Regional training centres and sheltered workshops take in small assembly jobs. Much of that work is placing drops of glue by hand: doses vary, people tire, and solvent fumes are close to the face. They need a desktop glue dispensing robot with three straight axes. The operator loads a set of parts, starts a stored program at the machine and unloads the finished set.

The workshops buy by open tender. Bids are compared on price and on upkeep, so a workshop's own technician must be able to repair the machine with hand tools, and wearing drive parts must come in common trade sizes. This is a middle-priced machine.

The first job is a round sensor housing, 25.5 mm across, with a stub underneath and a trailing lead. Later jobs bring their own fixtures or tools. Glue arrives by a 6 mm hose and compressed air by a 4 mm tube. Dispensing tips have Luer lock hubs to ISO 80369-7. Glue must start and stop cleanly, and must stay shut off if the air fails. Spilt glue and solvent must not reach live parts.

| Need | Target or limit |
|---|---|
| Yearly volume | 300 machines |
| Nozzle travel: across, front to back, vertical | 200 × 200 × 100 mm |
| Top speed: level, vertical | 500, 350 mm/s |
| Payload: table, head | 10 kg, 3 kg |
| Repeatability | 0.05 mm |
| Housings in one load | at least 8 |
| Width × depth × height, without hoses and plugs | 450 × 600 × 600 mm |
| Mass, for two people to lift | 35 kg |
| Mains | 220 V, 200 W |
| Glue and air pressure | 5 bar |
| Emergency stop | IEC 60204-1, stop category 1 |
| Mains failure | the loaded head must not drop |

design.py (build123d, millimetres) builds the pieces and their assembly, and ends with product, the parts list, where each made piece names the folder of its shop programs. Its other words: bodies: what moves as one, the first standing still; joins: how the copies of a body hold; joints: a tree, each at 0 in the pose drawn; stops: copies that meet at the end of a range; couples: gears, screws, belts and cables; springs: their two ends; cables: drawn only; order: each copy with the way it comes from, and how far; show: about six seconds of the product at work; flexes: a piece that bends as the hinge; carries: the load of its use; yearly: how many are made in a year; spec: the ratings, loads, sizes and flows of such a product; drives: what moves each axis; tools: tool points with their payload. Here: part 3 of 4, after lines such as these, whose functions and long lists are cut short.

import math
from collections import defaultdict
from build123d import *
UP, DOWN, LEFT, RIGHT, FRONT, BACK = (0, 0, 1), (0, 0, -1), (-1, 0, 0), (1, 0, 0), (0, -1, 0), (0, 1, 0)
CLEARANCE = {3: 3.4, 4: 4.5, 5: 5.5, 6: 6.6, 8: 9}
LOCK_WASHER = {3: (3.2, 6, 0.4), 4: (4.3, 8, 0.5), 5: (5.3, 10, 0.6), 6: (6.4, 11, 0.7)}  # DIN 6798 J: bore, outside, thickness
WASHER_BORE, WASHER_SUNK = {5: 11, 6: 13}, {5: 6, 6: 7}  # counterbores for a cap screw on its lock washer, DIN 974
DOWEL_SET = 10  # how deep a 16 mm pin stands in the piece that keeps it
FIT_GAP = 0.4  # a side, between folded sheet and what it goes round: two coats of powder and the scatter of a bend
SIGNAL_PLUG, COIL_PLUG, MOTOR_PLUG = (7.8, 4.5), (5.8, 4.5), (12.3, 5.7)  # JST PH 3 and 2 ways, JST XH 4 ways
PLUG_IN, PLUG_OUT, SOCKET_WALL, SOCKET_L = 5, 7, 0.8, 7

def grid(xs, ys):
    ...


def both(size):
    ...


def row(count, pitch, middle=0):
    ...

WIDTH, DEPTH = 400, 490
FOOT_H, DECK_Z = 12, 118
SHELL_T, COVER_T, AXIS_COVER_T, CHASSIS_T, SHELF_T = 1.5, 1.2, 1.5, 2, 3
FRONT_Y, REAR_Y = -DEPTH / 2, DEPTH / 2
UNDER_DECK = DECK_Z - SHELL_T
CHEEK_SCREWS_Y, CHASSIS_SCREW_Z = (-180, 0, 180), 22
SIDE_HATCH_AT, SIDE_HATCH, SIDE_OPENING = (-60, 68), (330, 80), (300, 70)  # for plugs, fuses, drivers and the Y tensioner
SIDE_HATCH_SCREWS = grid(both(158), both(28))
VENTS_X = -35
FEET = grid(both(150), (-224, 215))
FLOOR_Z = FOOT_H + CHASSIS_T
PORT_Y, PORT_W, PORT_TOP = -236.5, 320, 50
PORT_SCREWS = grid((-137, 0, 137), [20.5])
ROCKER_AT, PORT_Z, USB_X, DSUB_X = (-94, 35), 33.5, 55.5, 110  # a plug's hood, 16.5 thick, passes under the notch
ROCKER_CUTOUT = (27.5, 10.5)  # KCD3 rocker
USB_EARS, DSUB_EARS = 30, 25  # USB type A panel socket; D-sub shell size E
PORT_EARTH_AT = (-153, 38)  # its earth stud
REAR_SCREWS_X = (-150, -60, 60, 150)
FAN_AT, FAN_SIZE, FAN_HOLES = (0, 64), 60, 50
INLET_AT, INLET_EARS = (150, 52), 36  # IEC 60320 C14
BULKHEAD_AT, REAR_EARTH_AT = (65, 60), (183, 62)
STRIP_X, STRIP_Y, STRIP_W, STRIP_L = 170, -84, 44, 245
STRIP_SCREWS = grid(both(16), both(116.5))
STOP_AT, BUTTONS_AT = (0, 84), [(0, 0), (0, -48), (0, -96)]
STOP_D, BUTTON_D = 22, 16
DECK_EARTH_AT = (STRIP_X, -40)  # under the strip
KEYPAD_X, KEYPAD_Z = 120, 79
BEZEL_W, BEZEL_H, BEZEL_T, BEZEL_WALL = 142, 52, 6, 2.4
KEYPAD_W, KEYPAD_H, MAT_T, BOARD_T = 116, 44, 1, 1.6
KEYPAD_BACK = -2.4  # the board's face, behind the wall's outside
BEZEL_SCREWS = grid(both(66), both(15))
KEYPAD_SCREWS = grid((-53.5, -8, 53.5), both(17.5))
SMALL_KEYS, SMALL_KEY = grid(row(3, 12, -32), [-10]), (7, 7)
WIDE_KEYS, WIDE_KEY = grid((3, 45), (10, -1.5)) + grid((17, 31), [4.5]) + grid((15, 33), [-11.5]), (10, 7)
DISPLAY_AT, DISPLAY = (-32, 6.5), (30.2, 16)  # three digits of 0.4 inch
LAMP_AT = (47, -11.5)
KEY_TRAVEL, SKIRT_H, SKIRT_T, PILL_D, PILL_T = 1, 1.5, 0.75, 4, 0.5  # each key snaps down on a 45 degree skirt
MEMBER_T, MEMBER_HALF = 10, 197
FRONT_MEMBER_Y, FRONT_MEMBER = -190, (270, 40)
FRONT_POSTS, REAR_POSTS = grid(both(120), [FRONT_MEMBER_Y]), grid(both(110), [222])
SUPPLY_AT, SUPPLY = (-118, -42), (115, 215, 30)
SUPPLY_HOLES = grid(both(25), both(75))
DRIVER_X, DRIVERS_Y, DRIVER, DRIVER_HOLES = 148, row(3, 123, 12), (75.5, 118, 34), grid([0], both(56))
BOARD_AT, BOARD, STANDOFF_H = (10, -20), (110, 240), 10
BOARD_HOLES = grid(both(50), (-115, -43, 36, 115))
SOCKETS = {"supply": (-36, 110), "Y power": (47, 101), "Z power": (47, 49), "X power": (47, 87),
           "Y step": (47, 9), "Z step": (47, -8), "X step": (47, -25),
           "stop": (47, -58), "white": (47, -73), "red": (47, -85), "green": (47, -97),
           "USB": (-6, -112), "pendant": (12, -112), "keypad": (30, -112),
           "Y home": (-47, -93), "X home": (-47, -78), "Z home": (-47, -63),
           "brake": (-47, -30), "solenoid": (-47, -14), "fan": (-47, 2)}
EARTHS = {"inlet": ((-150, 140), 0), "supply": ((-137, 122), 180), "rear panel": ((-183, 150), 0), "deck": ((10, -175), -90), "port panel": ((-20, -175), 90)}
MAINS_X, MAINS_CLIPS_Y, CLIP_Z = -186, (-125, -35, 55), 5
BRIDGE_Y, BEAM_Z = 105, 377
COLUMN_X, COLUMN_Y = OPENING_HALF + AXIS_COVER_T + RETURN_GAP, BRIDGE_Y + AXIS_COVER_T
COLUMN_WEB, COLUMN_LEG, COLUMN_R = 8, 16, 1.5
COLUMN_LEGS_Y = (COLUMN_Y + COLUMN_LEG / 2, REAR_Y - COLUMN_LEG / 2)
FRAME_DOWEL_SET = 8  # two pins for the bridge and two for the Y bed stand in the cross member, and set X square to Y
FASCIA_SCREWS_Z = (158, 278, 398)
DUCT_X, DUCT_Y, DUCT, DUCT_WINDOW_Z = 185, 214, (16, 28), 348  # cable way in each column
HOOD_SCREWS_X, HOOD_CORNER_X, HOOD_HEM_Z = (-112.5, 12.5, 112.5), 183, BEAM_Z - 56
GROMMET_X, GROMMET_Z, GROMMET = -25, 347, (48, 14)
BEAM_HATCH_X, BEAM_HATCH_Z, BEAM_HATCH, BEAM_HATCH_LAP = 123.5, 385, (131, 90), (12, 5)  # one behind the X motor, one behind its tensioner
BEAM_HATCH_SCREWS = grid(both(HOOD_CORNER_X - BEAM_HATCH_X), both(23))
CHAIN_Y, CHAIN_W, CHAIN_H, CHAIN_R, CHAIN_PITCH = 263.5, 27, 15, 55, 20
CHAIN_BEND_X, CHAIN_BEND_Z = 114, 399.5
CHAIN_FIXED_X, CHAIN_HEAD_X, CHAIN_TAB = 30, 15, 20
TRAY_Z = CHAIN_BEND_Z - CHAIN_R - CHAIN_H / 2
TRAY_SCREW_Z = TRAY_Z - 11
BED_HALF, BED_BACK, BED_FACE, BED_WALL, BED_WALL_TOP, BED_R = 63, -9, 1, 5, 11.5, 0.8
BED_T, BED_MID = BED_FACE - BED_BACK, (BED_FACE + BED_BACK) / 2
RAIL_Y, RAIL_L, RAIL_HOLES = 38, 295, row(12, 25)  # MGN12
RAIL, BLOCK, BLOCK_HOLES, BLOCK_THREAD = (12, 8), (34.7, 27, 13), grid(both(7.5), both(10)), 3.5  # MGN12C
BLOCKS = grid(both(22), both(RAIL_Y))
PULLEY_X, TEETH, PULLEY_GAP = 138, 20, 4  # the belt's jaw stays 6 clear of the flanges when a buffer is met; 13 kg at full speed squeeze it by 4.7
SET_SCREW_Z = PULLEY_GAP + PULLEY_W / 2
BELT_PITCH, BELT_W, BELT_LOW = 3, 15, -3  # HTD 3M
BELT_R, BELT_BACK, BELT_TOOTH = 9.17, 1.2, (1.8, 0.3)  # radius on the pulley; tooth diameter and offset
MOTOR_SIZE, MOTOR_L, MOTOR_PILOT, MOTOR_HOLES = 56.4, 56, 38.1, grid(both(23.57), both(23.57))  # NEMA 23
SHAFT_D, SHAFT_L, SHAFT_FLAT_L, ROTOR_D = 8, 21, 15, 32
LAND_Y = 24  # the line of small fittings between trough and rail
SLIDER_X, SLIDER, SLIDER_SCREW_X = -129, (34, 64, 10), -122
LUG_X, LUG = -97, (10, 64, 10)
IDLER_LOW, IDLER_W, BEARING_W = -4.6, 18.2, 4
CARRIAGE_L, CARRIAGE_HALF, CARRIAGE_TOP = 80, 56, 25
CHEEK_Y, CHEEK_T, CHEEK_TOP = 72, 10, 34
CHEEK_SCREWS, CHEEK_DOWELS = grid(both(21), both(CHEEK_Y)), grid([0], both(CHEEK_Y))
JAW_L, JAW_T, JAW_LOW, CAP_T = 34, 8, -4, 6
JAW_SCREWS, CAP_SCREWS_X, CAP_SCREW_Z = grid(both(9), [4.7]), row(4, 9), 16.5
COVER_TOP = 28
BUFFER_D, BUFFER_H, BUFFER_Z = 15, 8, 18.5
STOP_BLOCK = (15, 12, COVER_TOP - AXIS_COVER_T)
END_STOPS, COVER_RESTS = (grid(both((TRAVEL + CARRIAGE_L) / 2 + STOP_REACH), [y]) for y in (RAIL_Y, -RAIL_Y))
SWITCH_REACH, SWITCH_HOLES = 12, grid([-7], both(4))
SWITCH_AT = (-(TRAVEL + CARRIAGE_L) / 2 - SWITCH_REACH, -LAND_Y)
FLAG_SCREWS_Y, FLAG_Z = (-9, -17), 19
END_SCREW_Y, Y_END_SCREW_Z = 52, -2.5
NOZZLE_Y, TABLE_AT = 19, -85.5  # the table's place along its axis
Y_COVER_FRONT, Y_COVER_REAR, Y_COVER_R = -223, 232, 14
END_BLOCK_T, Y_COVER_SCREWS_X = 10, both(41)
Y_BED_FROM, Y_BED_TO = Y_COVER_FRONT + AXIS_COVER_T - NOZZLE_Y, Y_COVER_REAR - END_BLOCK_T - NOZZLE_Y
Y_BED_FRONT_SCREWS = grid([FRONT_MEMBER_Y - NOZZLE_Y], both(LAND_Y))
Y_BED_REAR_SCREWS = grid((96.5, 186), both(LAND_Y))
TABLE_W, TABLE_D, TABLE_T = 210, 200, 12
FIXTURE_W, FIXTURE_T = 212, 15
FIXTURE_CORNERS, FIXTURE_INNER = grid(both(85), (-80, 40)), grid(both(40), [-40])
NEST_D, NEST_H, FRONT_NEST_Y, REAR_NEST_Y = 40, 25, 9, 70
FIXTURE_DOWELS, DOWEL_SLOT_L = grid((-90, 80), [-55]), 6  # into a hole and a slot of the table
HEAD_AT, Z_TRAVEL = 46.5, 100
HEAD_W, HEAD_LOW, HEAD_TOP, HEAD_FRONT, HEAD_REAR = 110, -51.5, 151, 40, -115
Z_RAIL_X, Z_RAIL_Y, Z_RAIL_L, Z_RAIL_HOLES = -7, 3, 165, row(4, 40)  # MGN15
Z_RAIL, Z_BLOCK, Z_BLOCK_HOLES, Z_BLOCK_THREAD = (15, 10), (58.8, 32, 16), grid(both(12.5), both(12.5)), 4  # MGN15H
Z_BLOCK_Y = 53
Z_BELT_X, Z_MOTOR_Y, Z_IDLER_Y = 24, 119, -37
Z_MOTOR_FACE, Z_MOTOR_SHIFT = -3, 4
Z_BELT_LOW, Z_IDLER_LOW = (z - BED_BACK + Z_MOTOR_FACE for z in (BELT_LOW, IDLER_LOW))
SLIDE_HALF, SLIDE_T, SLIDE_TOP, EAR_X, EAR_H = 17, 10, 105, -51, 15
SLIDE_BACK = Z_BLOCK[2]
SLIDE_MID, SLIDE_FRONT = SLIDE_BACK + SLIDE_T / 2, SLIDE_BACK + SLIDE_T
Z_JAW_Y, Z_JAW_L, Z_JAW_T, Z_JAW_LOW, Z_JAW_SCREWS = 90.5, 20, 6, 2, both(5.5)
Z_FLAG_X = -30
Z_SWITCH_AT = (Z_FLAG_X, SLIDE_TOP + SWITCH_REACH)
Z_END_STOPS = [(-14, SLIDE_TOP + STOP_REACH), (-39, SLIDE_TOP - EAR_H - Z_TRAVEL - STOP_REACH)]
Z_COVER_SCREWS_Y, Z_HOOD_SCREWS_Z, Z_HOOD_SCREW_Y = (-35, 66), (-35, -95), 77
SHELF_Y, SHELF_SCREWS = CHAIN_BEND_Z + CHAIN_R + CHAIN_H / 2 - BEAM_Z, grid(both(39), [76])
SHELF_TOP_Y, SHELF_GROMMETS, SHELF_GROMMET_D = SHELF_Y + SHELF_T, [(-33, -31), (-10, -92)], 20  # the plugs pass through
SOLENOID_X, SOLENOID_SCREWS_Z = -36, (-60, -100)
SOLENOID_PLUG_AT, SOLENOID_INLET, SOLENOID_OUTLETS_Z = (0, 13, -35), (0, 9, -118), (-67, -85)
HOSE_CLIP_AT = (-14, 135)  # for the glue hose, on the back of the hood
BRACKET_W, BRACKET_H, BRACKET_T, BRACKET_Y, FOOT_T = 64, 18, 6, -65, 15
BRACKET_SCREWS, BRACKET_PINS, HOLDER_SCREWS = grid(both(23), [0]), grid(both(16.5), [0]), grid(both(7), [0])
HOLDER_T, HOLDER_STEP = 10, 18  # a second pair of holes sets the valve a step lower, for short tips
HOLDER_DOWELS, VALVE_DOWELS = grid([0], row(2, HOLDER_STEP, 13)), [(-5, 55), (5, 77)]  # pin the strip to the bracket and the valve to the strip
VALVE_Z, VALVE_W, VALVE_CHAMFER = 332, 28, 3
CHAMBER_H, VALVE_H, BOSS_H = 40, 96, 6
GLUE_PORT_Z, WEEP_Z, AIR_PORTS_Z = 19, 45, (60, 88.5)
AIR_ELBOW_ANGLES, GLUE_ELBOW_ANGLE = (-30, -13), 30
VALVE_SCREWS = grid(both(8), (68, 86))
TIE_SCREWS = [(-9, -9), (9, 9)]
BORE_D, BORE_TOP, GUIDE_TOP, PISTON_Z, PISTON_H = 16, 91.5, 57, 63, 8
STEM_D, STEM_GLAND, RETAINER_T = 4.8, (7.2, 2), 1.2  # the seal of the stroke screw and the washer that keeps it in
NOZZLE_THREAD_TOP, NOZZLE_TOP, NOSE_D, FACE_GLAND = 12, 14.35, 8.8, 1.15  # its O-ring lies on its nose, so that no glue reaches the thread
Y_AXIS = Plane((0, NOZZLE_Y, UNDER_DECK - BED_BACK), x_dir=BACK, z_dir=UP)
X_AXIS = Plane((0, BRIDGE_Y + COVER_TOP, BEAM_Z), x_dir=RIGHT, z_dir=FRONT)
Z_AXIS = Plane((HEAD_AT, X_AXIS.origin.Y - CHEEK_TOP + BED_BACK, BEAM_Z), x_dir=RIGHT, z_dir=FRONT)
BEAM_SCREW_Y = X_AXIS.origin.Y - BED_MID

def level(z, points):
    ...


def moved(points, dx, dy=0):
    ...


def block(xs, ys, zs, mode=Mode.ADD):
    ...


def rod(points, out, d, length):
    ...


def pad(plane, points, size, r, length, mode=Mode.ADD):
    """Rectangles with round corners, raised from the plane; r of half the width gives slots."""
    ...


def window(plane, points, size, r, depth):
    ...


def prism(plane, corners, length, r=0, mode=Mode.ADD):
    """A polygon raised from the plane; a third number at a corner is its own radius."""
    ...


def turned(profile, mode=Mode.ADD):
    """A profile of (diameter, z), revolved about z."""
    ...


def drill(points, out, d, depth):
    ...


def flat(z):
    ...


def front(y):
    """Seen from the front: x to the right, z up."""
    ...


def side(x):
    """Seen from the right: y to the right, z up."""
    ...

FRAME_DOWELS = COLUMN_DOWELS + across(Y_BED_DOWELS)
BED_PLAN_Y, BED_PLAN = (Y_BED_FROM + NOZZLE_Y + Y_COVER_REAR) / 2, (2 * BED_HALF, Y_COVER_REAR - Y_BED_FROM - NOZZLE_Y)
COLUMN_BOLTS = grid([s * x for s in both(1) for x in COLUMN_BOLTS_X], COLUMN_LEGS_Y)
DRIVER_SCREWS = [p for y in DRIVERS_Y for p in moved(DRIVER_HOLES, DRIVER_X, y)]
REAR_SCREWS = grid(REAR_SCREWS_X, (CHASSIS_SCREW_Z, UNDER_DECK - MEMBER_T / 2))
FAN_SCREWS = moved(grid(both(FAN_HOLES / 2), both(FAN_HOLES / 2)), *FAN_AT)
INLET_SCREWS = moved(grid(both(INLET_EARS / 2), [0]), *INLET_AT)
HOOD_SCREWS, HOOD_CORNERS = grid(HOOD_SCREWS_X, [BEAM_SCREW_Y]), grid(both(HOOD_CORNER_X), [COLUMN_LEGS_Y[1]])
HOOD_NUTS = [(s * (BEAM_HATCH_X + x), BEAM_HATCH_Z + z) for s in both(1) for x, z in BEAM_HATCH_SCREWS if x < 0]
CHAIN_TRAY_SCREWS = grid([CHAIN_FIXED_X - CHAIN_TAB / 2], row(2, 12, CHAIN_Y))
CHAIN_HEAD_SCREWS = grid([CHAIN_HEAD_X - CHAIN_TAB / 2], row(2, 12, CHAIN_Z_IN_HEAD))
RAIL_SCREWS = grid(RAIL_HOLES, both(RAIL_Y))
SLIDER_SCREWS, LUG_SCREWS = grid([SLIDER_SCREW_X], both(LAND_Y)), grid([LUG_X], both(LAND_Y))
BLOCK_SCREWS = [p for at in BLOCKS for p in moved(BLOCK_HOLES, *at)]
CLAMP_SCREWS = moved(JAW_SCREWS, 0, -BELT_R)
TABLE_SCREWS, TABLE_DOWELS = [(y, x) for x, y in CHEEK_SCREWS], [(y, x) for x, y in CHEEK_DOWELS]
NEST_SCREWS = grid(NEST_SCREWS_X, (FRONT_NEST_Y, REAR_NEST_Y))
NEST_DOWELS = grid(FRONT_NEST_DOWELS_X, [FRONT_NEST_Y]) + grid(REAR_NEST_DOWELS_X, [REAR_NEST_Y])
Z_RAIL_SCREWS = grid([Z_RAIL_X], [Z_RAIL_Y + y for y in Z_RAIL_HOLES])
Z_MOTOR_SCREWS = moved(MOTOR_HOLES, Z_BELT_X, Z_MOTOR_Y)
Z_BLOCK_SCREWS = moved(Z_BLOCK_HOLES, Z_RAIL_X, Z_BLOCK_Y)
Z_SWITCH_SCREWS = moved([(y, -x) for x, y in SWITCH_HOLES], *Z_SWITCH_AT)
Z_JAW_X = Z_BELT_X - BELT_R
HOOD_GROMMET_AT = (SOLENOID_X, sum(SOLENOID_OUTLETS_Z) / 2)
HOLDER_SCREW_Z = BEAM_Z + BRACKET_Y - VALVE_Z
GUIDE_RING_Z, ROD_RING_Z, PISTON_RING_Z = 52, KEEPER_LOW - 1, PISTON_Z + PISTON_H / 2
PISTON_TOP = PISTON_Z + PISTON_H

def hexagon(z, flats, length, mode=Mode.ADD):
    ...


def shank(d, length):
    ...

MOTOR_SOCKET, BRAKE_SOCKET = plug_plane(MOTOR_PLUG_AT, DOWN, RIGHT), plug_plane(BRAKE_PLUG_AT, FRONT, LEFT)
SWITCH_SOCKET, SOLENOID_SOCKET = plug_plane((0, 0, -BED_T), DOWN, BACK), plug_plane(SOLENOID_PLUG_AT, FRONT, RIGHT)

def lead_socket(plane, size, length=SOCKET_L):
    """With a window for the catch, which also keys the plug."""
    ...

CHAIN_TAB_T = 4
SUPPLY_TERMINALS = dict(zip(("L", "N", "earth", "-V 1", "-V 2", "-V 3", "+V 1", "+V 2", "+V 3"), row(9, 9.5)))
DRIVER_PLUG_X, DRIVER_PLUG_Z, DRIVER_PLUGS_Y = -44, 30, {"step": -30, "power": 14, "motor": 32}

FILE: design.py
def make_stepper_driver():
    w, length, h = DRIVER
    with BuildPart() as driver:
        block(both(w / 2), both(length / 2), (0, 3))
        block(both(w / 2), both(length / 2 - 7), (3, h))
        window(flat(h), grid(row(7, 7, 8), [0]), (3, 80), 0, 1.5)
        for ys in ((-44, -16), (8, 42)):  # pluggable terminals
            block((DRIVER_PLUG_X - 6, -w / 2), ys, (12, DRIVER_PLUG_Z))
        drill(level(3, DRIVER_HOLES), UP, 3.5, 3)
    return driver.part


def make_fan():
    with BuildPart() as fan:
        pad(flat(0), [(0, 0)], (FAN_SIZE, FAN_SIZE), 4, -15)
        drill([(0, 0, 0)], UP, FAN_SIZE - 3, 15)
        rod([(0, 0, 0)], DOWN, 26, 14)
        for size in ((FAN_SIZE - 1, 3), (3, FAN_SIZE - 1)):
            pad(flat(0), [(0, 0)], size, 0, -2)
        with Locations((0, 0, -8.5)), PolarLocations(19, 7):
            Box(16, 11, 0.8, rotation=(40, 0, 0))
        drill(level(0, moved(FAN_SCREWS, -FAN_AT[0], -FAN_AT[1])), UP, 3.1, 15)
    return fan.part


def make_mains_inlet():
    with BuildPart() as inlet:
        pad(flat(0), [(0, 0)], (44, 34), 4, 3)
        pad(flat(0), [(0, 0)], (27, 31), 2, -48)
        prism(flat(3), [(-12, -3), (12, -3), (12, 8), (7, 13), (-7, 13), (-12, 8)], -16, mode=Mode.SUBTRACT)
        for x, y in ((-7, 3), (7, 3), (0, 7)):
            block((x - 1, x + 1), (y - 2, y + 2), (-13, -1))
        window(flat(3), [(0, -10)], (23, 8), 0, 1)  # fuse drawer
        drill(level(3, grid(both(INLET_EARS / 2), [0])), UP, 3.4, 3)
    return inlet.part


def make_air_bulkhead():
    with BuildPart() as union:
        hexagon(0, 14, 4)
        turned([(0, -20), (10, -20), (10, -12), (12, -12), (12, 4), (10, 4), (10, 9), (0, 9)])
        drill([(0, 0, 9)], UP, 4, 29)
    return union.part


def make_grommet():
    with BuildPart() as grommet:
        w, h = GROMMET
        pad(flat(-COVER_T), [(0, 0)], (w, h), h / 2, COVER_T)
        for z in (0, -COVER_T - 1.5):
            pad(flat(z), [(0, 0)], (w + 3, h + 3), h / 2 + 1.5, 1.5)
        window(flat(1.5), [(0, 0)], (w - 3, h - 3), h / 2 - 1.5, 5)
    return grommet.part


def make_cable_clip():
    with BuildPart() as clip:
        pad(flat(0), [(0, 0)], (12, 12), 1.5, 2.5)
        rod([(0, -3, CLIP_Z)], BACK, 6, 6)
        drill([(0, 3, CLIP_Z)], BACK, 3, 6)
    return clip.part


def make_round_grommet():
    with BuildPart() as grommet:
        t, d = SHELF_T, SHELF_GROMMET_D
        turned([(d - 4, 1.5), (d + 3, 1.5), (d + 3, 0), (d, 0), (d, -t), (d + 2, -t), (d + 0.6, -t - 1.5), (d - 4, -t - 1.5)])
    return grommet.part


def make_hose_clip():
    """Takes the pull of the glue hose; z = 0 on the hood."""
    with BuildPart() as clip:
        block((-5, 12), both(5), (0, 2))
        rod([(12, -5, 4.5)], BACK, 9, 10)
        drill([(12, 5, 4.5)], BACK, 6, 10)
        block((10, 14), both(5), (5, 9), Mode.SUBTRACT)
        drill([(0, 0, 2)], UP, CLEARANCE[3], 2)
    return clip.part


def make_rocker_body():
    w, h = (size - 0.2 for size in ROCKER_CUTOUT)
    with BuildPart() as body:
        pad(flat(0), [(0, 0)], (30.5, 13.5), 1, 2)
        pad(flat(0), [(0, 0)], (w, h), 0, -19)
        for s in both(1):
            prism(front(3), [(s * w / 2, -SHELL_T), (s * (w / 2 + 0.6), -SHELL_T), (s * w / 2, -9)], 6)
        pad(flat(-19), grid(both(9), [0]), (0.8, 6.3), 0, -8)
    return body.part


def make_rocker():
    with BuildPart() as rocker:
        prism(front(4.5), [(-12, 2), (12, 2), (12, 2.8), (0, 3.6), (-10.5, 6.5), (-12, 6)], 9)
    return rocker.part


def make_usb_socket():
    with BuildPart() as socket:
        pad(flat(0), [(0, 0)], (38, 11), 5.5, -7)
        pad(flat(-7), [(0, 0)], (19, 11), 2, -22)
        pad(flat(0), [(0, 0)], (14.5, 7), 0.6, SHELL_T + 0.5)
        window(flat(SHELL_T + 0.5), [(0, 0)], (12.5, 5.1), 0, 9)
        block(both(5.5), (0.2, 2), (-7, 1.5))
        drill(level(0, grid(both(USB_EARS / 2), [0])), UP, 3, 7)
    return socket.part


def make_dsub_socket():
    with BuildPart() as socket:
        pad(flat(0), [(0, 0)], (30.8, 12.5), 1, -4)
        pad(flat(-4), [(0, 0)], (19, 10.5), 2, -8)
        prism(flat(0), [(-7.3, -3.95), (7.3, -3.95), (8.6, 3.95), (-8.6, 3.95)], 6, 2)
        drill(level(6, grid(row(5, 2.77), [1.42]) + grid(row(4, 2.77), [-1.42])), UP, 1.2, 5)
        drill(level(0, grid(both(DSUB_EARS / 2), [0])), UP, 3, 4)
    return socket.part


def make_jack_screw():
    with BuildPart() as screw:
        hexagon(0, 4.75, 4.8)
        turned(shank(3, 5.5) + [(3, 0), (0, 0)])
        drill([(0, 0, 4.8)], UP, 2.8, 3.8)
    return screw.part


def make_stop_body():
    with BuildPart() as body:
        turned([(0, -36), (20, -36), (20, -16), (STOP_D, -16), (STOP_D, 0), (29, 0), (29, 6), (27, 9), (0, 9)])
        pad(flat(-36), grid(both(5), both(4)), (0.8, 2.8), 0, -6)
    return body.part


def make_stop_head():
    with BuildPart() as head:
        turned([(0, 9), (26, 9), (26, 18), (38, 21), (38, 27.5), (0, 29)])
        fillet(head.edges().filter_by(GeomType.CIRCLE).group_by(SortBy.RADIUS)[-1], 2.5)
    return head.part


def make_button_body():
    with BuildPart() as body:
        pad(flat(0), [(0, 0)], (20, 20), 3.5, 4)
        turned([(0, -22), (14.5, -22), (14.5, -12), (BUTTON_D, -12), (BUTTON_D, 0), (0, 0)])
        pad(flat(-22), grid(both(3), [0]), (0.6, 2.8), 0, -6)
    return body.part


def make_button_cap():
    with BuildPart() as cap:
        pad(flat(4), [(0, 0)], (17, 17), 2.5, 4.5)
        fillet(cap.edges().group_by(Axis.Z)[-1], 1)
    return cap.part


def make_display():
    with BuildPart() as display:
        top = BEZEL_T - 0.4 - KEYPAD_BACK
        pad(flat(0), [(0, 0)], DISPLAY, 0, top)
        for x in row(3, 10):
            window(flat(top), grid([x], row(3, 4.6)), (4, 0.9), 0, 0.3)
            window(flat(top), grid(row(2, 5.4, x), both(2.3)), (0.9, 3.4), 0, 0.3)
    return display.part


def make_lamp():
    with BuildPart() as lamp:
        turned([(0, 0), (3.8, 0), (3.8, 4), (3, 4), (3, 8.2), (0, 8.2)])
        fillet(lamp.edges().sort_by(Axis.Z)[-1], 1.2)
    return lamp.part


def make_solenoid_valve():
    """y = 0 on the shelf; its inlet faces the chain, its two outlets the grommet in the hood's top."""
    with BuildPart() as valve:
        block(both(7.5), (0, 30), (-108, -54))
        block(both(6.5), (3, 26), (-54, -38))
        for mouths, out in (([SOLENOID_INLET], DOWN), ([(0, 40, z) for z in SOLENOID_OUTLETS_Z], BACK)):
            rod(mouths, tuple(-v for v in out), 9, 10)
            drill(mouths, out, 4, 12)
        drill([(0, 0, z) for z in SOLENOID_SCREWS_Z], FRONT, 3, 7)
        lead_socket(SOLENOID_SOCKET, COIL_PLUG)
    return valve.part


def make_elbow_stud():
    with BuildPart() as stud:
        hexagon(0, 8, 3)
        turned(shank(5, 4) + [(5, 0), (5, 13), (0, 13)])
        hexagon(13, 8, 3)
        drill([(0, 0, -4)], DOWN, 2.5, 13)
    return stud.part


def make_air_elbow():
    with BuildPart() as elbow:
        rod([(0, 0, 3)], UP, 9.5, 10)
        rod([(0, 0, 8)], BACK, 7, 7)
        rod([(0, 7, 8)], BACK, 11, 12)
        drill([(0, 0, 13)], UP, 5, 10)
        drill([(0, 19, 8)], BACK, 4, 18)
        drill([(0, 19, 8)], BACK, 7, 5)
        drill([(0, 15.5, 8)], BACK, 8.2, 1.5)
    return elbow.part


def make_release_ring():
    with BuildPart() as ring:
        rod([(0, 14, 8)], BACK, 8.2, 1.5)
        rod([(0, 15.5, 8)], BACK, 7, 4.7)
        rod([(0, 20.2, 8)], BACK, 10.5, 1.8)
        drill([(0, 22, 8)], BACK, 4.2, 8)
    return ring.part


GLUE_ELBOW_OUT, GLUE_ELBOW_L = 12, 26


def make_glue_elbow():
    with BuildPart() as elbow:
        turned(shank(10, 5.5) + [(10, 0), (12, 0), (12, 18), (0, 18)])
        fillet(elbow.edges().sort_by(Axis.Z)[-1], 3)
        hexagon(0, 13, 4)
        rod([(0, 0, GLUE_ELBOW_OUT)], BACK, 10.5, 14)
        with BuildSketch(Plane((0, 14, GLUE_ELBOW_OUT), z_dir=BACK)) as nut:
            Circle(7)
            with PolarLocations(7.2, 10):
                Circle(1, mode=Mode.SUBTRACT)
        extrude(nut.sketch, GLUE_ELBOW_L - 14)
        drill([(0, 0, -5.5)], DOWN, 5.5, 5.5 + GLUE_ELBOW_OUT + 3)
        drill([(0, GLUE_ELBOW_L, GLUE_ELBOW_OUT)], BACK, 5, GLUE_ELBOW_L)
    return elbow.part


# ---------------------------------------------------------------- where each copy lies, and the order of assembly

places, bodies, joins = defaultdict(list), defaultdict(list), []


class Station:
    """Fits copies in the coordinates of one plane, and keeps the steps."""

    def __init__(self, plane, body, steps=None):
        self.plane, self.body, self.steps = plane, body, [] if steps is None else steps

    def on(self, spot=Location(), body=None):
        return Station(Plane(self.plane.location * spot), body or self.body, self.steps)

    def aside(self, body=None):
        return Station(self.plane, body or self.body)

    def point(self, at):
        return [round(v, 3) for v in self.plane.from_local_coords(at)]

    def way(self, direction):
        return [round(v, 4) for v in self.plane.from_local_coords(direction) - self.plane.origin]

    def lay(self, piece, *spots, body=None):
        first = len(places[piece]) + 1
        places[piece] += [self.plane.location * spot for spot in spots or [Location()]]
        names = [f"{piece}-{k}" for k in range(first, len(places[piece]) + 1)]
        bodies[body or self.body] += names
        return names

    def bring(self, names, way, travel):
        self.steps.append({"put": names, "from": self.way(way), "travel": travel})
        return names

    def fit(self, piece, *spots, way=UP, travel=40, body=None):
        return self.bring(self.lay(piece, *spots, body=body), way, travel)

    def drive(self, piece, points, out=UP, travel=None):
        """Screws, nuts and other parts that go in along their own axis."""
        length = float(piece.rpartition("x")[2]) if piece[-1].isdigit() and "x" in piece else 14
        return self.fit(piece, *[Plane(p, z_dir=out).location for p in points], way=out, travel=travel or length + 2)

    def drive_locked(self, piece, points, out=UP, travel=None):
        """Screws with a short grip, each on a serrated washer whose teeth lie under its head; the points are on the face that is clamped"""
        m = int(piece.rpartition("M")[2].partition("x")[0])
        self.drive(f"Lock washer M{m}", points, out, travel or 4)
        return self.drive(piece, [tuple(Vector(p) + Vector(out) * LOCK_WASHER[m][2]) for p in points], out, travel)

    def mount(self, name, group, way, travel):
        self.steps.append({"group": name, "steps": group.steps})
        self.bring(["@" + name], way, travel)


def join(how, these, those):
    joins.extend([a, b, how] for a, b in zip(these, those * len(these) if len(those) == 1 else those))


def at(points, z=0):
    return [Pos(x, y, z) for x, y in points]


def fit_keypad(machine):
    keypad = machine.on(Pos(KEYPAD_X, FRONT_Y, KEYPAD_Z) * Rot(90, 0, 0))
    unit, card = keypad.aside(), keypad.aside()
    bezel = unit.fit("Keypad bezel")
    join("press", unit.drive("Insert M3x4", level(0, BEZEL_SCREWS), DOWN), bezel)  # knurled, and melted in hot
    keys = unit.on(Pos(0, 0, KEYPAD_BACK)).aside()
    mat = keys.fit("Key mat")
    join("overmould", mat * len(SMALL_KEYS + WIDE_KEYS), keys.fit("Carbon pill", *at(SMALL_KEYS + WIDE_KEYS, KEY_TRAVEL), way=DOWN, travel=5))
    unit.mount("key mat", keys, DOWN, 40)
    board = card.fit("Keypad board", Pos(0, 0, KEYPAD_BACK) * Rot(0, 180, 0))
    join("solder", card.fit("Display", Pos(*DISPLAY_AT, KEYPAD_BACK)) + card.fit("Lamp", Pos(*LAMP_AT, KEYPAD_BACK)), board)
    unit.mount("keypad board", card, DOWN, 40)
    unit.drive("Tapping screw 2.9x8", level(KEYPAD_BACK - BOARD_T, KEYPAD_SCREWS), DOWN)
    keypad.mount("keypad", unit, UP, 40)
    keypad.drive("Pan screw M3x5", level(-SHELL_T, BEZEL_SCREWS), DOWN)


def fit_buttons(machine):
    strip = machine.on(Pos(STRIP_X, STRIP_Y, DECK_Z + COVER_T))
    strip.fit("Button strip", Pos(0, 0, -COVER_T))
    strip.drive_locked("Pan screw M3x5", level(0, STRIP_SCREWS))
    strip.bring(strip.lay("Stop switch", Pos(*STOP_AT)) + strip.lay("Stop mushroom", Pos(*STOP_AT)), UP, 60)
    strip.drive("Stop nut", level(-COVER_T - SHELL_T, [STOP_AT]), DOWN, 50)
    for cap, spot in zip(("White cap", "Red cap", "Green cap"), at(BUTTONS_AT)):
        strip.bring(strip.lay("Push button", spot) + strip.lay(cap, spot), UP, 40)
    strip.drive("Button nut", level(-COVER_T - SHELL_T, BUTTONS_AT), DOWN, 35)


def fit_idler(station, name, piece, spot, pin):
    """An idler with two ball bearings and their spacer, on its pin."""
    wheel = station.on(spot).aside(name)
    idler = wheel.fit(piece)
    for z, way in ((0, DOWN), (IDLER_W - BEARING_W, UP)):
        if z:
            wheel.fit("Idler spacer", Pos(0, 0, BEARING_W), body=station.body)
        outer, inner = wheel.lay("Bearing 695 outer ring", Pos(0, 0, z)), wheel.lay("Bearing 695 inner ring", Pos(0, 0, z), body=station.body)
        wheel.bring(outer + inner, way, 10)
        join("press", outer + inner, idler + pin)
    station.mount(name, wheel, UP, 30)
    join("snap", station.fit("E-clip 4", spot * Pos(0, 0, IDLER_W + 0.15), way=LEFT, travel=10), pin)


SET_SCREW_R = SHAFT_D / 2 - 0.5 + 4


def motor_with_pulley(station, name, prefix):
    motor = station.aside()
    stator, rotor = motor.lay(prefix + "otor stator"), motor.lay(prefix + "otor rotor", body=name)
    motor.bring(stator + rotor + (motor.lay("Z brake") if name == "Z rotor" else []), UP, 40)
    turning = motor.on(body=name)
    turning.fit("Pulley")
    turning.drive("Set screw M3x4", [(SET_SCREW_R, 0, SET_SCREW_Z)], RIGHT, 8)
    turning.drive("Set screw M3x4", [(0, SET_SCREW_R, SET_SCREW_Z)], BACK, 8)
    return motor


plug_ends = {}


def plug_in(station, lead, piece, unit, socket_plane):
    """The keyed plug on a lead's end, into the socket of the copy of a unit that was fitted last."""
    mouth = Station(Plane(places[unit][-1] * socket_plane.location), station.body, station.steps)
    join("snap", mouth.fit(piece, travel=PLUG_IN + 1), [f"{unit}-{len(places[unit])}"])
    plug_ends[lead] = tuple(mouth.point((0, 0, PLUG_OUT)))


def fit_end_stop(station, name):
    """The buffer faces -x."""
    stop = station.aside()
    stop.fit("Stop block")
    stop.drive("Buffer", [(-STOP_BLOCK[0] / 2, 0, BUFFER_Z)], LEFT)
    station.mount(name, stop, UP, 30)

def belt_axis(name, plane, bed_piece, mover, position):
    """The X or Y axis, built on the bench."""
    axis = Station(plane, "frame")
    slide = axis.on(Pos(position, 0, 0), mover)
    axis.fit(bed_piece)
    axis.fit("Rail", *at(grid([0], both(RAIL_Y))))
    axis.drive("Cap screw M3x10", level(RAIL[1] - 4.5, RAIL_SCREWS), travel=16)
    for x, way in zip(both(22), (LEFT, RIGHT)):
        slide.fit("Guide block", *at([p for p in BLOCKS if p[0] == x]), way=way, travel=380)
    motor = axis.on(Pos(PULLEY_X, 0, BED_BACK))
    motor.mount(name + " motor", motor_with_pulley(motor, name + " rotor", "M"), DOWN, 50)
    motor.drive("Cap screw M4x12", level(-5, MOTOR_HOLES), DOWN, 60)
    tensioner = axis.aside()
    slider = tensioner.fit("Idler slider", Pos(SLIDER_X, 0, BED_BACK))
    pin = tensioner.fit("Idler pin", Pos(-PULLEY_X, 0, 0), way=DOWN)
    join("press", pin, slider)
    axis.mount(name + " tensioner", tensioner, DOWN, 40)
    axis.drive("Washer M4", level(BED_BACK - SLIDER[2], SLIDER_SCREWS), DOWN)
    axis.drive("Cap screw M4x20", level(BED_BACK - SLIDER[2] - 0.8, SLIDER_SCREWS), DOWN)
    axis.fit("Tension lug", Pos(LUG_X, 0, BED_BACK), way=DOWN)
    axis.drive("Cap screw M4x20", level(BED_BACK - LUG[2], LUG_SCREWS), DOWN)
    fit_idler(axis, name + " idler", "Idler", Pos(-PULLEY_X, 0, IDLER_LOW), pin)
    axis.steps.append({"put": axis.lay("Belt", Pos(0, 0, BELT_LOW)), "in_place": "wound"})  # a closed belt: over the pulley, then over the idler with the slider drawn in
    pusher = axis.on(Pos(0, 0, BED_BACK - LUG[2] / 2) * Rot(0, 90, 0)).aside()
    pusher.fit("Set screw M4x30", Pos(0, 0, SLIDER_X + SLIDER[0] / 2 + 30))
    pusher.fit("Nut M4", Pos(0, 0, LUG_X + LUG[0] / 2), way=DOWN, travel=26)
    axis.mount(name + " push screw", pusher, RIGHT, 24)
    clamp = slide.on(Pos(0, -BELT_R, 0))
    clamp.fit("Belt jaw")
    clamp.fit("Belt cap")
    clamp.drive("Cap screw M3x12", [(x, -CAP_T, CAP_SCREW_Z) for x in CAP_SCREWS_X], FRONT)
    saddle = slide.aside()
    carriage = saddle.fit("Carriage")
    join("press", saddle.fit("Dowel 4x16", *at(CHEEK_DOWELS, CHEEK_TOP - DOWEL_SET)), carriage)
    flag = saddle.on(Pos(-CARRIAGE_L / 2, -LAND_Y, FLAG_Z))
    flag.fit("Flag", way=LEFT)
    flag.drive_locked("Pan screw M3x6", [(-COVER_T, y, 0) for y in FLAG_SCREWS_Y], LEFT)
    slide.mount(name + " carriage", saddle, UP, 40)
    slide.drive("Cap screw M3x8", level(CARRIAGE_TOP - 7, BLOCK_SCREWS), travel=18)
    slide.drive("Countersunk screw M3x10", level(CARRIAGE_TOP, CLAMP_SCREWS))
    for end, (x, y) in zip(("near", "far"), END_STOPS):
        fit_end_stop(axis.on(Pos(x, y) * Rot(0, 0, 180 * (x < 0))), f"{name} {end} stop")
    axis.drive_locked("Cap screw M5x12", level(BED_BACK + WASHER_SUNK[5], END_STOPS), DOWN, 20)
    axis.fit("Home switch", Pos(*SWITCH_AT, BED_FACE))
    axis.drive("Pan screw M3x8", level(BED_FACE + 2, moved(SWITCH_HOLES, *SWITCH_AT)), travel=20)
    return axis


VALVE_SPOT = Pos(0, VALVE_Z - BEAM_Z, SLIDE_FRONT + FOOT_T + BRACKET_T + HOLDER_T + VALVE_W / 2) * Rot(-90, 0, 0)


def needle_valve(slide):
    """Its three elbows are open: the glue hose and two air tubes from the solenoid are plugged in when the machine is set up."""
    valve = slide.on(VALVE_SPOT).aside()
    knob, plunger, guide, outlet = valve.aside(), valve.aside("needle"), valve.aside(), valve.aside()
    valve.fit("Valve cylinder")
    knob.fit("Stroke screw")
    knob.fit("Thin nut M6", Pos(0, 0, VALVE_H + BOSS_H), way=DOWN)
    valve.mount("stroke knob", knob, UP, 35)
    valve.fit("O-ring 4.5x1.5", Pos(0, 0, BORE_TOP + STEM_GLAND[1] / 2), way=DOWN, travel=60)
    valve.fit("Retainer", Pos(0, 0, BORE_TOP - RETAINER_T), way=DOWN, travel=60)
    valve.fit("Valve spring", Pos(0, 0, PISTON_TOP), way=DOWN, travel=60)
    plunger.fit("Piston")
    plunger.fit("O-ring 13x1.5", Pos(0, 0, PISTON_RING_Z), travel=10)
    plunger.fit("Needle", way=DOWN, travel=15)
    valve.mount("piston", plunger, DOWN, 40)
    gland = guide.fit("Needle guide")
    guide.fit("O-ring 14x1.5", Pos(0, 0, GUIDE_RING_Z), travel=10)
    guide.fit("O-ring 4x1.5", Pos(0, 0, ROD_RING_Z), travel=10)
    join("press", guide.fit("Seal keeper", travel=10), gland)
    valve.mount("needle guide", guide, DOWN, 80)
    valve.fit("O-ring 4x1.5", Pos(0, 0, CHAMBER_H - 4.9), way=DOWN, travel=55)
    valve.fit("Glue chamber", way=DOWN, travel=60)
    valve.drive("Cap screw M3x35", level(12, TIE_SCREWS), DOWN, 50)
    valve.fit("O-ring 6x1.5", Pos(0, 0, NOZZLE_TOP + FACE_GLAND / 2), way=DOWN, travel=36)
    nozzle = outlet.fit("Nozzle")
    join("press", outlet.fit("Valve seat") + outlet.fit("Luer collar", way=DOWN, travel=16), nozzle)
    valve.mount("nozzle", outlet, DOWN, 30)
    for z, angle in zip(AIR_PORTS_Z, AIR_ELBOW_ANGLES):
        port = valve.on(Pos(0, -VALVE_W / 2, z) * Rot(90, 0, 0) * Rot(0, 0, angle))
        port.bring(port.lay("Elbow stud") + port.lay("Air elbow") + port.lay("Release ring"), UP, 20)
    valve.on(Pos(0, -VALVE_W / 2, GLUE_PORT_Z) * Rot(90, 0, 0) * Rot(0, 0, GLUE_ELBOW_ANGLE)).fit("Glue elbow", travel=20)
    holder = Station(slide.plane, "slide", valve.steps).on(Pos(0, VALVE_Z - BEAM_Z, SLIDE_FRONT + FOOT_T + BRACKET_T))
    strip = holder.aside()
    plate = strip.fit("Holder strip")
    join("press", strip.fit("Dowel 4x12", *at(VALVE_DOWELS, HOLDER_T - 8)), plate)
    holder.mount("holder strip", strip, DOWN, 40)
    holder.drive("Cap screw M3x12", level(3.5, VALVE_SCREWS), DOWN, 18)
    bracket = holder.on(Pos(0, HOLDER_SCREW_Z, -BRACKET_T))
    cross = bracket.aside()
    plate = cross.fit("Cross bracket")
    join("press", cross.fit("Dowel 4x12", *at(HOLDER_DOWELS)), plate)
    bracket.mount("cross bracket", cross, DOWN, 40)
    bracket.drive("Cap screw M4x14", level(0, HOLDER_SCREWS), DOWN)
    return valve


def fit_head(machine):
    head = Station(Z_AXIS, "head", machine.steps)
    back = head.aside()
    plate = back.fit("Z plate")
    pin = back.fit("Z idler pin", Pos(Z_BELT_X, Z_IDLER_Y, 0), way=DOWN)
    join("press", pin, plate)
    back.fit("Z rail", Pos(Z_RAIL_X, Z_RAIL_Y, 0) * Rot(0, 0, 90))
    back.drive("Cap screw M3x12", level(Z_RAIL[1] - 4.5, Z_RAIL_SCREWS), travel=18)
    shelf = back.fit("Z shelf", way=DOWN)
    join("snap", back.drive("Round grommet", [(x, SHELF_TOP_Y, z) for x, z in SHELF_GROMMETS], BACK), shelf)
    back.drive_locked("Cap screw M4x12", level(BED_BACK - SHELF_T, SHELF_SCREWS), DOWN)
    back.fit("Solenoid valve", Pos(SOLENOID_X, SHELF_TOP_Y, 0), way=BACK, travel=70)
    back.drive("Pan screw M3x8", [(SOLENOID_X, SHELF_Y, z) for z in SOLENOID_SCREWS_Z], FRONT)
    motor = back.on(Pos(Z_BELT_X, Z_MOTOR_Y, Z_MOTOR_FACE) * Rot(0, 0, -90))
    motor.mount("Z motor", motor_with_pulley(motor, "Z rotor", "Z m"), DOWN, 140)
    motor.drive("Cap screw M4x16", level(-5, MOTOR_HOLES), DOWN, 110)
    back.drive("Washer M4", level(BED_FACE, Z_MOTOR_SCREWS))
    back.drive("Nut M4", level(BED_FACE + 0.8, Z_MOTOR_SCREWS))
    fit_idler(back, "Z idler", "Z idler", Pos(Z_BELT_X, Z_IDLER_Y, Z_IDLER_LOW), pin)
    belt = back.lay("Z belt", Pos(Z_BELT_X, (Z_MOTOR_Y + Z_IDLER_Y) / 2, Z_BELT_LOW) * Rot(0, 0, 90))
    back.steps.append({"put": belt, "in_place": "wound"})  # over the pulley, then slid on to the idler with the motor lowered in its slots
    for end, spot, angle in zip(("upper", "lower"), Z_END_STOPS, (90, -90)):
        fit_end_stop(back.on(Pos(*spot, BED_FACE) * Rot(0, 0, angle)), f"Z {end} stop")
    back.drive("Cap screw M5x12", level(BED_BACK + 5.5, Z_END_STOPS), DOWN, 20)
    back.fit("Home switch", Pos(*Z_SWITCH_AT, BED_FACE) * Rot(0, 0, -90))
    back.drive("Pan screw M3x8", level(BED_FACE + 2, Z_SWITCH_SCREWS), travel=20)
    head.mount("head", back, UP, 220)
    head.drive("Cap screw M4x16", level(BED_FACE - 4.5, CHEEK_SCREWS), travel=30)
    plug_in(head, "Z motor", "Motor plug", "Z motor stator", MOTOR_SOCKET)
    plug_in(head, "brake", "Coil plug", "Z brake", BRAKE_SOCKET)
    plug_in(head, "solenoid", "Coil plug", "Solenoid valve", SOLENOID_SOCKET)
    plug_in(head, "Z home", "Switch plug", "Home switch", SWITCH_SOCKET)
    slide = head.on(body="slide")
    slide.fit("Z guide block", Pos(Z_RAIL_X, Z_BLOCK_Y, 0) * Rot(0, 0, 90), way=FRONT, travel=170)
    ram = slide.aside()
    plate = ram.fit("Z slide")
    join("press", ram.fit("Dowel 4x30", *at(moved(BRACKET_PINS, 0, BRACKET_Y), SLIDE_BACK)), plate)
    flag = ram.on(Pos(Z_FLAG_X, SLIDE_TOP, SLIDE_MID) * Rot(0, 0, -90))
    flag.fit("Flag", way=LEFT)
    flag.drive_locked("Pan screw M3x6", [(-COVER_T, y, 0) for y in FLAG_SCREWS_Y], LEFT)
    slide.mount("Z slide", ram, UP, 40)
    slide.drive("Cap screw M3x10", level(SLIDE_FRONT - 3.5, Z_BLOCK_SCREWS), travel=16)
    clamp = slide.on(Pos(Z_JAW_X, Z_JAW_Y, 0) * Rot(0, 0, -90))
    clamp.fit("Z belt jaw")
    clamp.fit("Z belt cap")
    clamp.drive("Cap screw M3x16", [(x, Z_JAW_T, SLIDE_MID) for x in Z_JAW_SCREWS], BACK)
    chain = machine.lay("Cable chain", Pos(CHAIN_BEND_X, CHAIN_Y, CHAIN_BEND_Z))
    chain += machine.lay("Chain end", Pos(CHAIN_FIXED_X, CHAIN_Y, CHAIN_BEND_Z - CHAIN_R))
    chain += machine.lay("Chain end", Pos(HEAD_AT + CHAIN_HEAD_X, CHAIN_Y, CHAIN_BEND_Z + CHAIN_R) * Rot(180, 0, 0), body="head")
    machine.bring(chain, RIGHT, 320)
    machine.drive("Countersunk screw M3x8", level(TRAY_Z + CHAIN_TAB_T, CHAIN_TRAY_SCREWS))
    machine.drive("Nut M3", level(TRAY_Z - SHELL_T, CHAIN_TRAY_SCREWS), DOWN)
    head.drive("Countersunk screw M3x8", [(x, SHELF_Y - CHAIN_TAB_T, z) for x, z in CHAIN_HEAD_SCREWS], FRONT)
    lid = head.aside()
    hood = lid.fit("Z hood")
    join("snap", lid.fit("Grommet", Plane((HOOD_GROMMET_AT[0], HEAD_TOP, HOOD_GROMMET_AT[1]), x_dir=UP, z_dir=BACK).location, way=BACK), hood)
    clip = lid.on(Pos(*HOSE_CLIP_AT, HEAD_REAR) * Rot(0, 180, 0))
    clip.fit("Hose clip")
    clip.drive("Pan screw M3x8", [(0, 0, 2)])
    clip.drive("Nut M3", [(0, 0, -COVER_T)], DOWN)
    head.mount("Z hood", lid, BACK, 100)
    head.fit("Z cover", way=UP, travel=70)
    for s in both(1):
        x = s * (HEAD_W / 2 + COVER_T)
        head.drive_locked("Button screw M3x8", [(x, y, BED_MID) for y in Z_COVER_SCREWS_Y] + [(x, Z_HOOD_SCREW_Y, z) for z in Z_HOOD_SCREWS_Z], (s, 0, 0))
    slide.fit("Slide foot", Pos(0, BRACKET_Y, SLIDE_FRONT))
    slide.mount("valve", needle_valve(slide), UP, 40)
    slide.drive("Cap screw M4x25", level(SLIDE_FRONT + FOOT_T + BRACKET_T - 2, moved(BRACKET_SCREWS, 0, BRACKET_Y)), travel=70)


def fit_table(machine):
    table = machine.on(Pos(0, NOZZLE_Y + TABLE_AT, Y_AXIS.origin.Z + CHEEK_TOP), "table")
    table.fit("Table")
    table.drive("Cap screw M4x16", level(TABLE_T - 5, TABLE_SCREWS), travel=24)
    fixture = table.on(Pos(0, 0, TABLE_T))
    jig = fixture.aside()
    plate = jig.fit("Fixture plate")
    join("press", jig.drive("Dowel 4x16", level(DOWEL_SET, FIXTURE_DOWELS), DOWN) + jig.drive("Dowel 4x16", level(FIXTURE_T - DOWEL_SET, NEST_DOWELS)), plate)
    jig.fit("Front nest", Pos(0, FRONT_NEST_Y, FIXTURE_T))
    jig.fit("Rear nest", Pos(0, REAR_NEST_Y, FIXTURE_T))
    jig.drive("Cap screw M4x20", level(6, NEST_SCREWS), DOWN, 30)
    fixture.mount("fixture", jig, UP, 40)
    fixture.drive("Cap screw M4x16", level(FIXTURE_T - 8, FIXTURE_CORNERS + FIXTURE_INNER), travel=52)


def fit_earth(station, sheet, t, angle):
    """A self-clinching stud with one ring terminal between two serrated washers; z = 0 on the sheet's inner face."""
    join("press", station.fit("Earth stud", Pos(0, 0, -t), way=DOWN), sheet)
    station.fit("Lock washer")
    station.fit("Earth lug", Pos(0, 0, 0.5) * Rot(0, 0, angle))
    station.fit("Lock washer", Pos(0, 0, 1.3))
    station.drive("Nut M4", [(0, 0, 1.8)])


def fit_chassis(machine):
    pan = machine.aside()
    chassis = pan.fit("Chassis", Pos(0, 0, FOOT_H))
    join("press", pan.fit("Standoff M3x10", *at(moved(BOARD_HOLES, *BOARD_AT), FOOT_H), way=DOWN), chassis)
    wall = SHELL_T + CHASSIS_T
    for spots, inward in ([([(s * (WIDTH / 2 - wall - FIT_GAP), y, CHASSIS_SCREW_Z) for y in CHEEK_SCREWS_Y], (-s, 0, 0)) for s in both(1)]
                          + [([(x, REAR_Y - wall, CHASSIS_SCREW_Z) for x in REAR_SCREWS_X], FRONT), ([(x, PORT_Y + CHASSIS_T, z) for x, z in PORT_SCREWS], BACK)]):
        join("press", pan.drive("Clinch nut M4", spots, inward), chassis)
    join("press", pan.drive("Clinch nut M3", level(FOOT_H, DRIVER_SCREWS), DOWN), chassis)
    for spot, angle in EARTHS.values():
        fit_earth(pan.on(Pos(*spot, FLOOR_Z)), chassis, CHASSIS_T, angle)
    join("glue", pan.fit("Cable clip", *at(grid([MAINS_X], MAINS_CLIPS_Y), FLOOR_Z)), chassis)
    pan.fit("Foot", *at(FEET, FOOT_H), way=DOWN)
    pan.drive("Nut M8", level(FLOOR_Z, FEET))
    pan.fit("Power supply", Pos(*SUPPLY_AT, FLOOR_Z))
    pan.drive_locked("Button screw M4x5", level(FOOT_H, moved(SUPPLY_HOLES, *SUPPLY_AT)), DOWN)  # the supply takes 3 mm of screw at most
    pan.fit("Stepper driver", *at(grid([DRIVER_X], DRIVERS_Y), FLOOR_Z))
    pan.drive("Pan screw M3x8", level(FLOOR_Z + 3, DRIVER_SCREWS), travel=40)
    pan.fit("Motion board", Pos(*BOARD_AT, FOOT_H + STANDOFF_H))
    pan.drive("Pan screw M3x6", level(FOOT_H + STANDOFF_H + BOARD_T, moved(BOARD_HOLES, *BOARD_AT)))
    face = pan.on(Pos(0, PORT_Y, 0) * Rot(90, 0, 0))
    ports = face.aside()
    panel = ports.fit("Port panel")
    fit_earth(ports.on(Pos(*PORT_EARTH_AT) * Rot(180, 0, 0)), panel, SHELL_T, -90)
    rocker = ports.lay("Power switch", Pos(*ROCKER_AT, SHELL_T))
    ports.bring(rocker + ports.lay("Rocker", Pos(*ROCKER_AT, SHELL_T)), UP, 40)
    join("snap", rocker, panel)
    for socket, screw, x, ears in (("USB socket", "Pan screw M3x6", USB_X, USB_EARS), ("Pendant socket", "Jack screw", DSUB_X, DSUB_EARS)):
        ports.fit(socket, Pos(x, PORT_Z, 0), way=DOWN)
        ports.drive(screw, level(SHELL_T, grid(row(2, ears, x), [PORT_Z])))
    face.mount("port panel", ports, UP, 50)
    face.drive_locked("Pan screw M4x6", level(SHELL_T, PORT_SCREWS))
    machine.mount("chassis", pan, DOWN, 60)
    machine.drive_locked("Button screw M6x12", level(FOOT_H, FRONT_POSTS + REAR_POSTS), DOWN)
    for s in both(1):
        machine.drive_locked("Button screw M4x8", [(s * WIDTH / 2, y, CHASSIS_SCREW_Z) for y in CHEEK_SCREWS_Y], (s, 0, 0))


def fit_rear_panel(machine):
    face = machine.on(Plane((0, REAR_Y - SHELL_T, 0), x_dir=LEFT, z_dir=BACK).location)
    rear = face.aside()
    panel = rear.fit("Rear panel")
    join("press", rear.drive("Clinch nut M3", level(0, INLET_SCREWS), DOWN), panel)
    fit_earth(rear.on(Pos(*REAR_EARTH_AT) * Rot(180, 0, 0)), panel, SHELL_T, 0)
    rear.fit("Fan", Pos(*FAN_AT), way=DOWN)
    rear.drive("Tapping screw 3.9x9.5", level(SHELL_T, FAN_SCREWS))
    rear.fit("Mains inlet", Pos(*INLET_AT, SHELL_T), travel=60)
    rear.drive("Pan screw M3x6", level(SHELL_T + 3, INLET_SCREWS))
    rear.fit("Air bulkhead", Pos(*BULKHEAD_AT, SHELL_T))
    rear.drive("Bulkhead nut", level(0, [BULKHEAD_AT]), DOWN, 25)
    face.mount("rear panel", rear, UP, 60)
    face.drive_locked("Button screw M4x8", level(SHELL_T, REAR_SCREWS))


def with_posts(machine, member, spot, posts, dowels=()):
    group = machine.aside()
    plate = group.fit(member, spot)
    if dowels:
        join("press", group.drive("Dowel 4x16", level(UNDER_DECK - FRAME_DOWEL_SET, dowels)), plate)
    group.fit("Post", *at(posts, FLOOR_Z), way=DOWN)
    group.drive_locked("Cap screw M6x16", level(UNDER_DECK - WASHER_SUNK[6], posts), travel=24)
    machine.mount(member.lower(), group, DOWN, 120)


def fit_bridge(machine):
    """Beam and columns are joined on the bench, and lowered together on the cross member's pins; the beam's screws are tightened there."""
    bridge = machine.aside()
    bridge.mount("X axis", belt_axis("X", X_AXIS, "X beam", "head", HEAD_AT), FRONT, 120)
    for s, piece in zip(both(1), ("Left column", "Right column")):
        x = s * (COLUMN_X + COLUMN_WEB)
        upright = bridge.aside()  # its pin is pressed in while the column lies on the anvil
        column = upright.fit(piece, Pos(s * COLUMN_X, COLUMN_Y, DECK_Z), way=(s, 0, 0))
        join("press", upright.drive("Dowel 4x16", [(x - s * 16, BEAM_SCREW_Y, BEAM_Z - RAIL_Y)], (s, 0, 0), 50), column)
        bridge.mount(piece.lower(), upright, (s, 0, 0), 40)
        bridge.drive("Cap screw M5x20", [(x, BEAM_SCREW_Y, BEAM_Z + z) for z in both(END_SCREW_Y)], (s, 0, 0), 50)
    machine.mount("bridge", bridge, UP, 60)
    machine.drive("Cap screw M6x25", level(UNDER_DECK - MEMBER_T, COLUMN_BOLTS), DOWN)
    plug_in(machine, "X motor", "Motor plug", "Motor stator", MOTOR_SOCKET)
    plug_in(machine, "X home", "Switch plug", "Home switch", SWITCH_SOCKET)


SIDE_SCREWS = moved(SIDE_HATCH_SCREWS, *SIDE_HATCH_AT)


def build_machine():
    machine = Station(Plane.XY, "frame")
    deck = machine.fit("Deck", Pos(0, 0, DECK_Z))
    join("press", machine.drive("Clinch nut M3", level(UNDER_DECK, moved(STRIP_SCREWS, STRIP_X, STRIP_Y)), DOWN), deck)
    fit_earth(machine.on(Pos(*DECK_EARTH_AT, UNDER_DECK) * Rot(180, 0, 0)), deck, SHELL_T, 90)
    join("weld", machine.fit("Deck lip", Pos(0, REAR_Y, DECK_Z)), deck)
    for s in both(1):
        cheek = machine.fit("Side cheek", side(s * (WIDTH - SHELL_T) / 2 - SHELL_T / 2).location, way=(s, 0, 0))
        join("weld", cheek, deck)  # TIG, stitched and dressed flush
        join("press", machine.drive("Clinch nut M3", [(s * (WIDTH / 2 - SHELL_T), y, z) for y, z in SIDE_SCREWS], (-s, 0, 0)), cheek)
    fit_keypad(machine)
    with_posts(machine, "Cross member", Pos(0, 0, UNDER_DECK), REAR_POSTS, FRAME_DOWELS)

    y_axis = belt_axis("Y", Y_AXIS, "Y bed", "table", TABLE_AT)
    y_axis.fit("Stop block", *at(COVER_RESTS))
    y_axis.drive_locked("Cap screw M5x12", level(BED_BACK + WASHER_SUNK[5], COVER_RESTS), DOWN, 20)
    y_axis.fit("Y end block", Pos(Y_BED_TO, 0, 0), way=RIGHT)
    y_axis.drive("Cap screw M4x16", [(Y_BED_TO + END_BLOCK_T - 4.5, y, Y_END_SCREW_Z) for y in both(END_SCREW_Y)], RIGHT, 24)
    machine.mount("Y axis", y_axis, UP, 100)
    with_posts(machine, "Front member", Pos(0, FRONT_MEMBER_Y, UNDER_DECK), FRONT_POSTS)
    y_axis = machine.on(Y_AXIS.location)
    y_axis.drive("Cap screw M5x12", level(BED_FACE - 5.5, Y_BED_FRONT_SCREWS + Y_BED_REAR_SCREWS), travel=36)
    plug_in(machine, "Y motor", "Motor plug", "Motor stator", MOTOR_SOCKET)
    plug_in(machine, "Y home", "Switch plug", "Home switch", SWITCH_SOCKET)
    seal = machine.lay("Bed seal", Pos(0, BED_PLAN_Y, DECK_Z))
    machine.steps.append({"put": seal, "in_place": "poured"})
    join("glue", seal, deck)
    y_axis.fit("Y cover", travel=60)
    y_axis.drive_locked("Pan screw M4x10", [(Y_COVER_FRONT - NOZZLE_Y, y, Y_END_SCREW_Z) for y in both(END_SCREW_Y)], LEFT)
    y_axis.drive_locked("Pan screw M4x8", level(COVER_TOP, grid([Y_BED_TO + END_BLOCK_T / 2], Y_COVER_SCREWS_X)))

    fit_bridge(machine)
    soffit = machine.aside()
    floor = soffit.fit("Beam floor", Pos(0, REAR_Y, BEAM_Z - BED_HALF))
    join("press", soffit.drive("Clinch nut M3", [(x, REAR_Y - COVER_T - SHELL_T, HOOD_HEM_Z) for x in HOOD_SCREWS_X], FRONT), floor)
    machine.mount("beam floor", soffit, DOWN, 40)
    machine.drive_locked("Button screw M3x8", level(BEAM_Z - BED_HALF - SHELL_T, HOOD_SCREWS), DOWN)
    lid = machine.aside()
    hood = lid.fit("Beam hood", Pos(0, REAR_Y, BEAM_Z))
    join("press", lid.drive("Clinch nut M3", [(x, REAR_Y - COVER_T, z) for x, z in HOOD_NUTS], FRONT), hood)
    join("snap", lid.fit("Grommet", Plane((GROMMET_X, REAR_Y, GROMMET_Z), x_dir=LEFT, z_dir=BACK).location, way=BACK), hood)
    machine.mount("beam hood", lid, BACK, 140)
    machine.drive_locked("Button screw M3x8", level(BEAM_Z + BED_HALF + COVER_T, HOOD_SCREWS + HOOD_CORNERS))
    machine.drive_locked("Button screw M3x8", [(x, REAR_Y, HOOD_HEM_Z) for x in HOOD_SCREWS_X], BACK)
    for x in both(BEAM_HATCH_X):
        hatch = machine.on(Plane((x, REAR_Y, BEAM_HATCH_Z), x_dir=LEFT, z_dir=BACK).location)
        hatch.fit("Beam hatch")
        hatch.drive_locked("Button screw M3x8", level(COVER_T, BEAM_HATCH_SCREWS))
    machine.fit("Fascia", front(BRIDGE_Y).location, way=FRONT, travel=150)
    for s in both(1):
        machine.drive_locked("Button screw M3x8", [(s * WIDTH / 2, y, z) for y, z in grid(COLUMN_LEGS_Y, FASCIA_SCREWS_Z)], (s, 0, 0))
    seal = machine.lay("Deck seal", Pos(0, 0, DECK_Z))
    machine.steps.append({"put": seal, "in_place": "poured"})
    join("glue", seal, deck)
    machine.fit("Chain tray", Pos(0, REAR_Y, TRAY_Z), way=BACK)
    machine.drive_locked("Button screw M4x8", [(x, REAR_Y + SHELL_T, TRAY_SCREW_Z) for x in both(HOOD_CORNER_X)], BACK, 45)
    fit_buttons(machine)
    fit_table(machine)
    fit_head(machine)
    fit_chassis(machine)
    fit_rear_panel(machine)
    for s, name in zip(both(1), ("left hatch", "right hatch")):  # the leads are plugged into board and drivers through the side openings
        lid = machine.aside()
        hatch = lid.fit("Side hatch", side(s * (WIDTH + COVER_T) / 2 - COVER_T / 2).location * Pos(*SIDE_HATCH_AT), way=(s, 0, 0))
        vents = Plane((s * (WIDTH / 2 + COVER_T), SIDE_HATCH_AT[0] + VENTS_X, SIDE_HATCH_AT[1]), x_dir=(0, s, 0), z_dir=(s, 0, 0))
        join("weld", lid.fit("Drip hood", vents.location, way=(s, 0, 0)), hatch)
        machine.mount(name, lid, (s, 0, 0), 40)
        machine.drive_locked("Button screw M3x8", [(s * (WIDTH / 2 + COVER_T), y, z) for y, z in SIDE_SCREWS], (s, 0, 0))
    return machine.steps


# The screws of table, head and slide, the pulleys' set screws and the needle's thread go in with medium thread locker.
order = build_machine()


# ---------------------------------------------------------------- cables

def cable(d, finish, fixed, moving=()):
    """Straight runs through the corners, joined by bends; a fourth number is a corner's own radius. The moving corners ride on the head."""
    corners = [("frame", c) for c in fixed] + [("head", c) for c in moving]
    points = [Vector(c[:3]) for _, c in corners]
    ways = [(b - a).normalized() for a, b in zip(points, points[1:])]
    through = [(corners[0][0], points[0], ways[0])]
    for (body, corner), point, before, after in zip(corners[1:], points[1:], ways, ways[1:]):
        reach = (corner[3] if len(corner) > 3 else 3.2 * d) * math.tan(math.radians(before.get_angle(after)) / 2)
        for spot, way in ((point - before * reach, before), (point + after * reach, after)):
            if (spot - through[-1][1]).length > 0.5:
                through.append((body, spot, way))
    through.append((corners[-1][0], points[-1], ways[-1]))
    return {"d": d, "finish": finish, "through": [[body, [round(v, 2) for v in spot], [round(v, 3) for v in way]] for body, spot, way in through]}


def wires(d, colours, fixed, moving=(), step=(0.9, 0.9, 0.9)):
    """Single wires side by side along one way."""
    shifted = lambda corners, k: [(*(v + k * s for v, s in zip(c, step)), *c[3:]) for c in corners]
    return [cable(d, colour + " PVC", shifted(fixed, k), shifted(moving, k)) for k, colour in zip(row(len(colours), 1), colours)]


def socket(name, z, pin=(0, 0)):
    """Up from a socket of the motion board to the height z."""
    x, y = moved(moved([SOCKETS[name]], *BOARD_AT), *pin)[0]
    return [(x, y, FOOT_H + STANDOFF_H + BOARD_T + 1), (x, y, z)]


def under_strip(tag, z, below):
    x, y = moved([tag], STRIP_X, STRIP_Y)[0]
    return [(x, y, z), (x, y, DECK_Z + COVER_T - below)]


def plug(axis, name, z):
    x, y = DRIVER_X + DRIVER_PLUG_X, DRIVERS_Y["XZY".index(axis)] + DRIVER_PLUGS_Y[name]
    return [(x, y, FLOOR_Z + DRIVER_PLUG_Z), (x, y, z)]


def terminal(name, z):
    x, y = SUPPLY_AT[0] + SUPPLY_TERMINALS[name], SUPPLY_AT[1] + SUPPLY[1] / 2 - 7.5
    return [(x, y, FLOOR_Z + 17), (x, y, z)]


def earth(name):
    """The end of a ring terminal's barrel on the chassis."""
    (x, y), angle = EARTHS[name]
    return x - 16 * math.sin(math.radians(angle)), y + 16 * math.cos(math.radians(angle)), LUG_Z


def up_left_column(z, lane, top):
    return [(-100, 160, z), (-DUCT_X, 160 + lane - 205, z), (-DUCT_X, lane, z), (-DUCT_X, lane, top)]
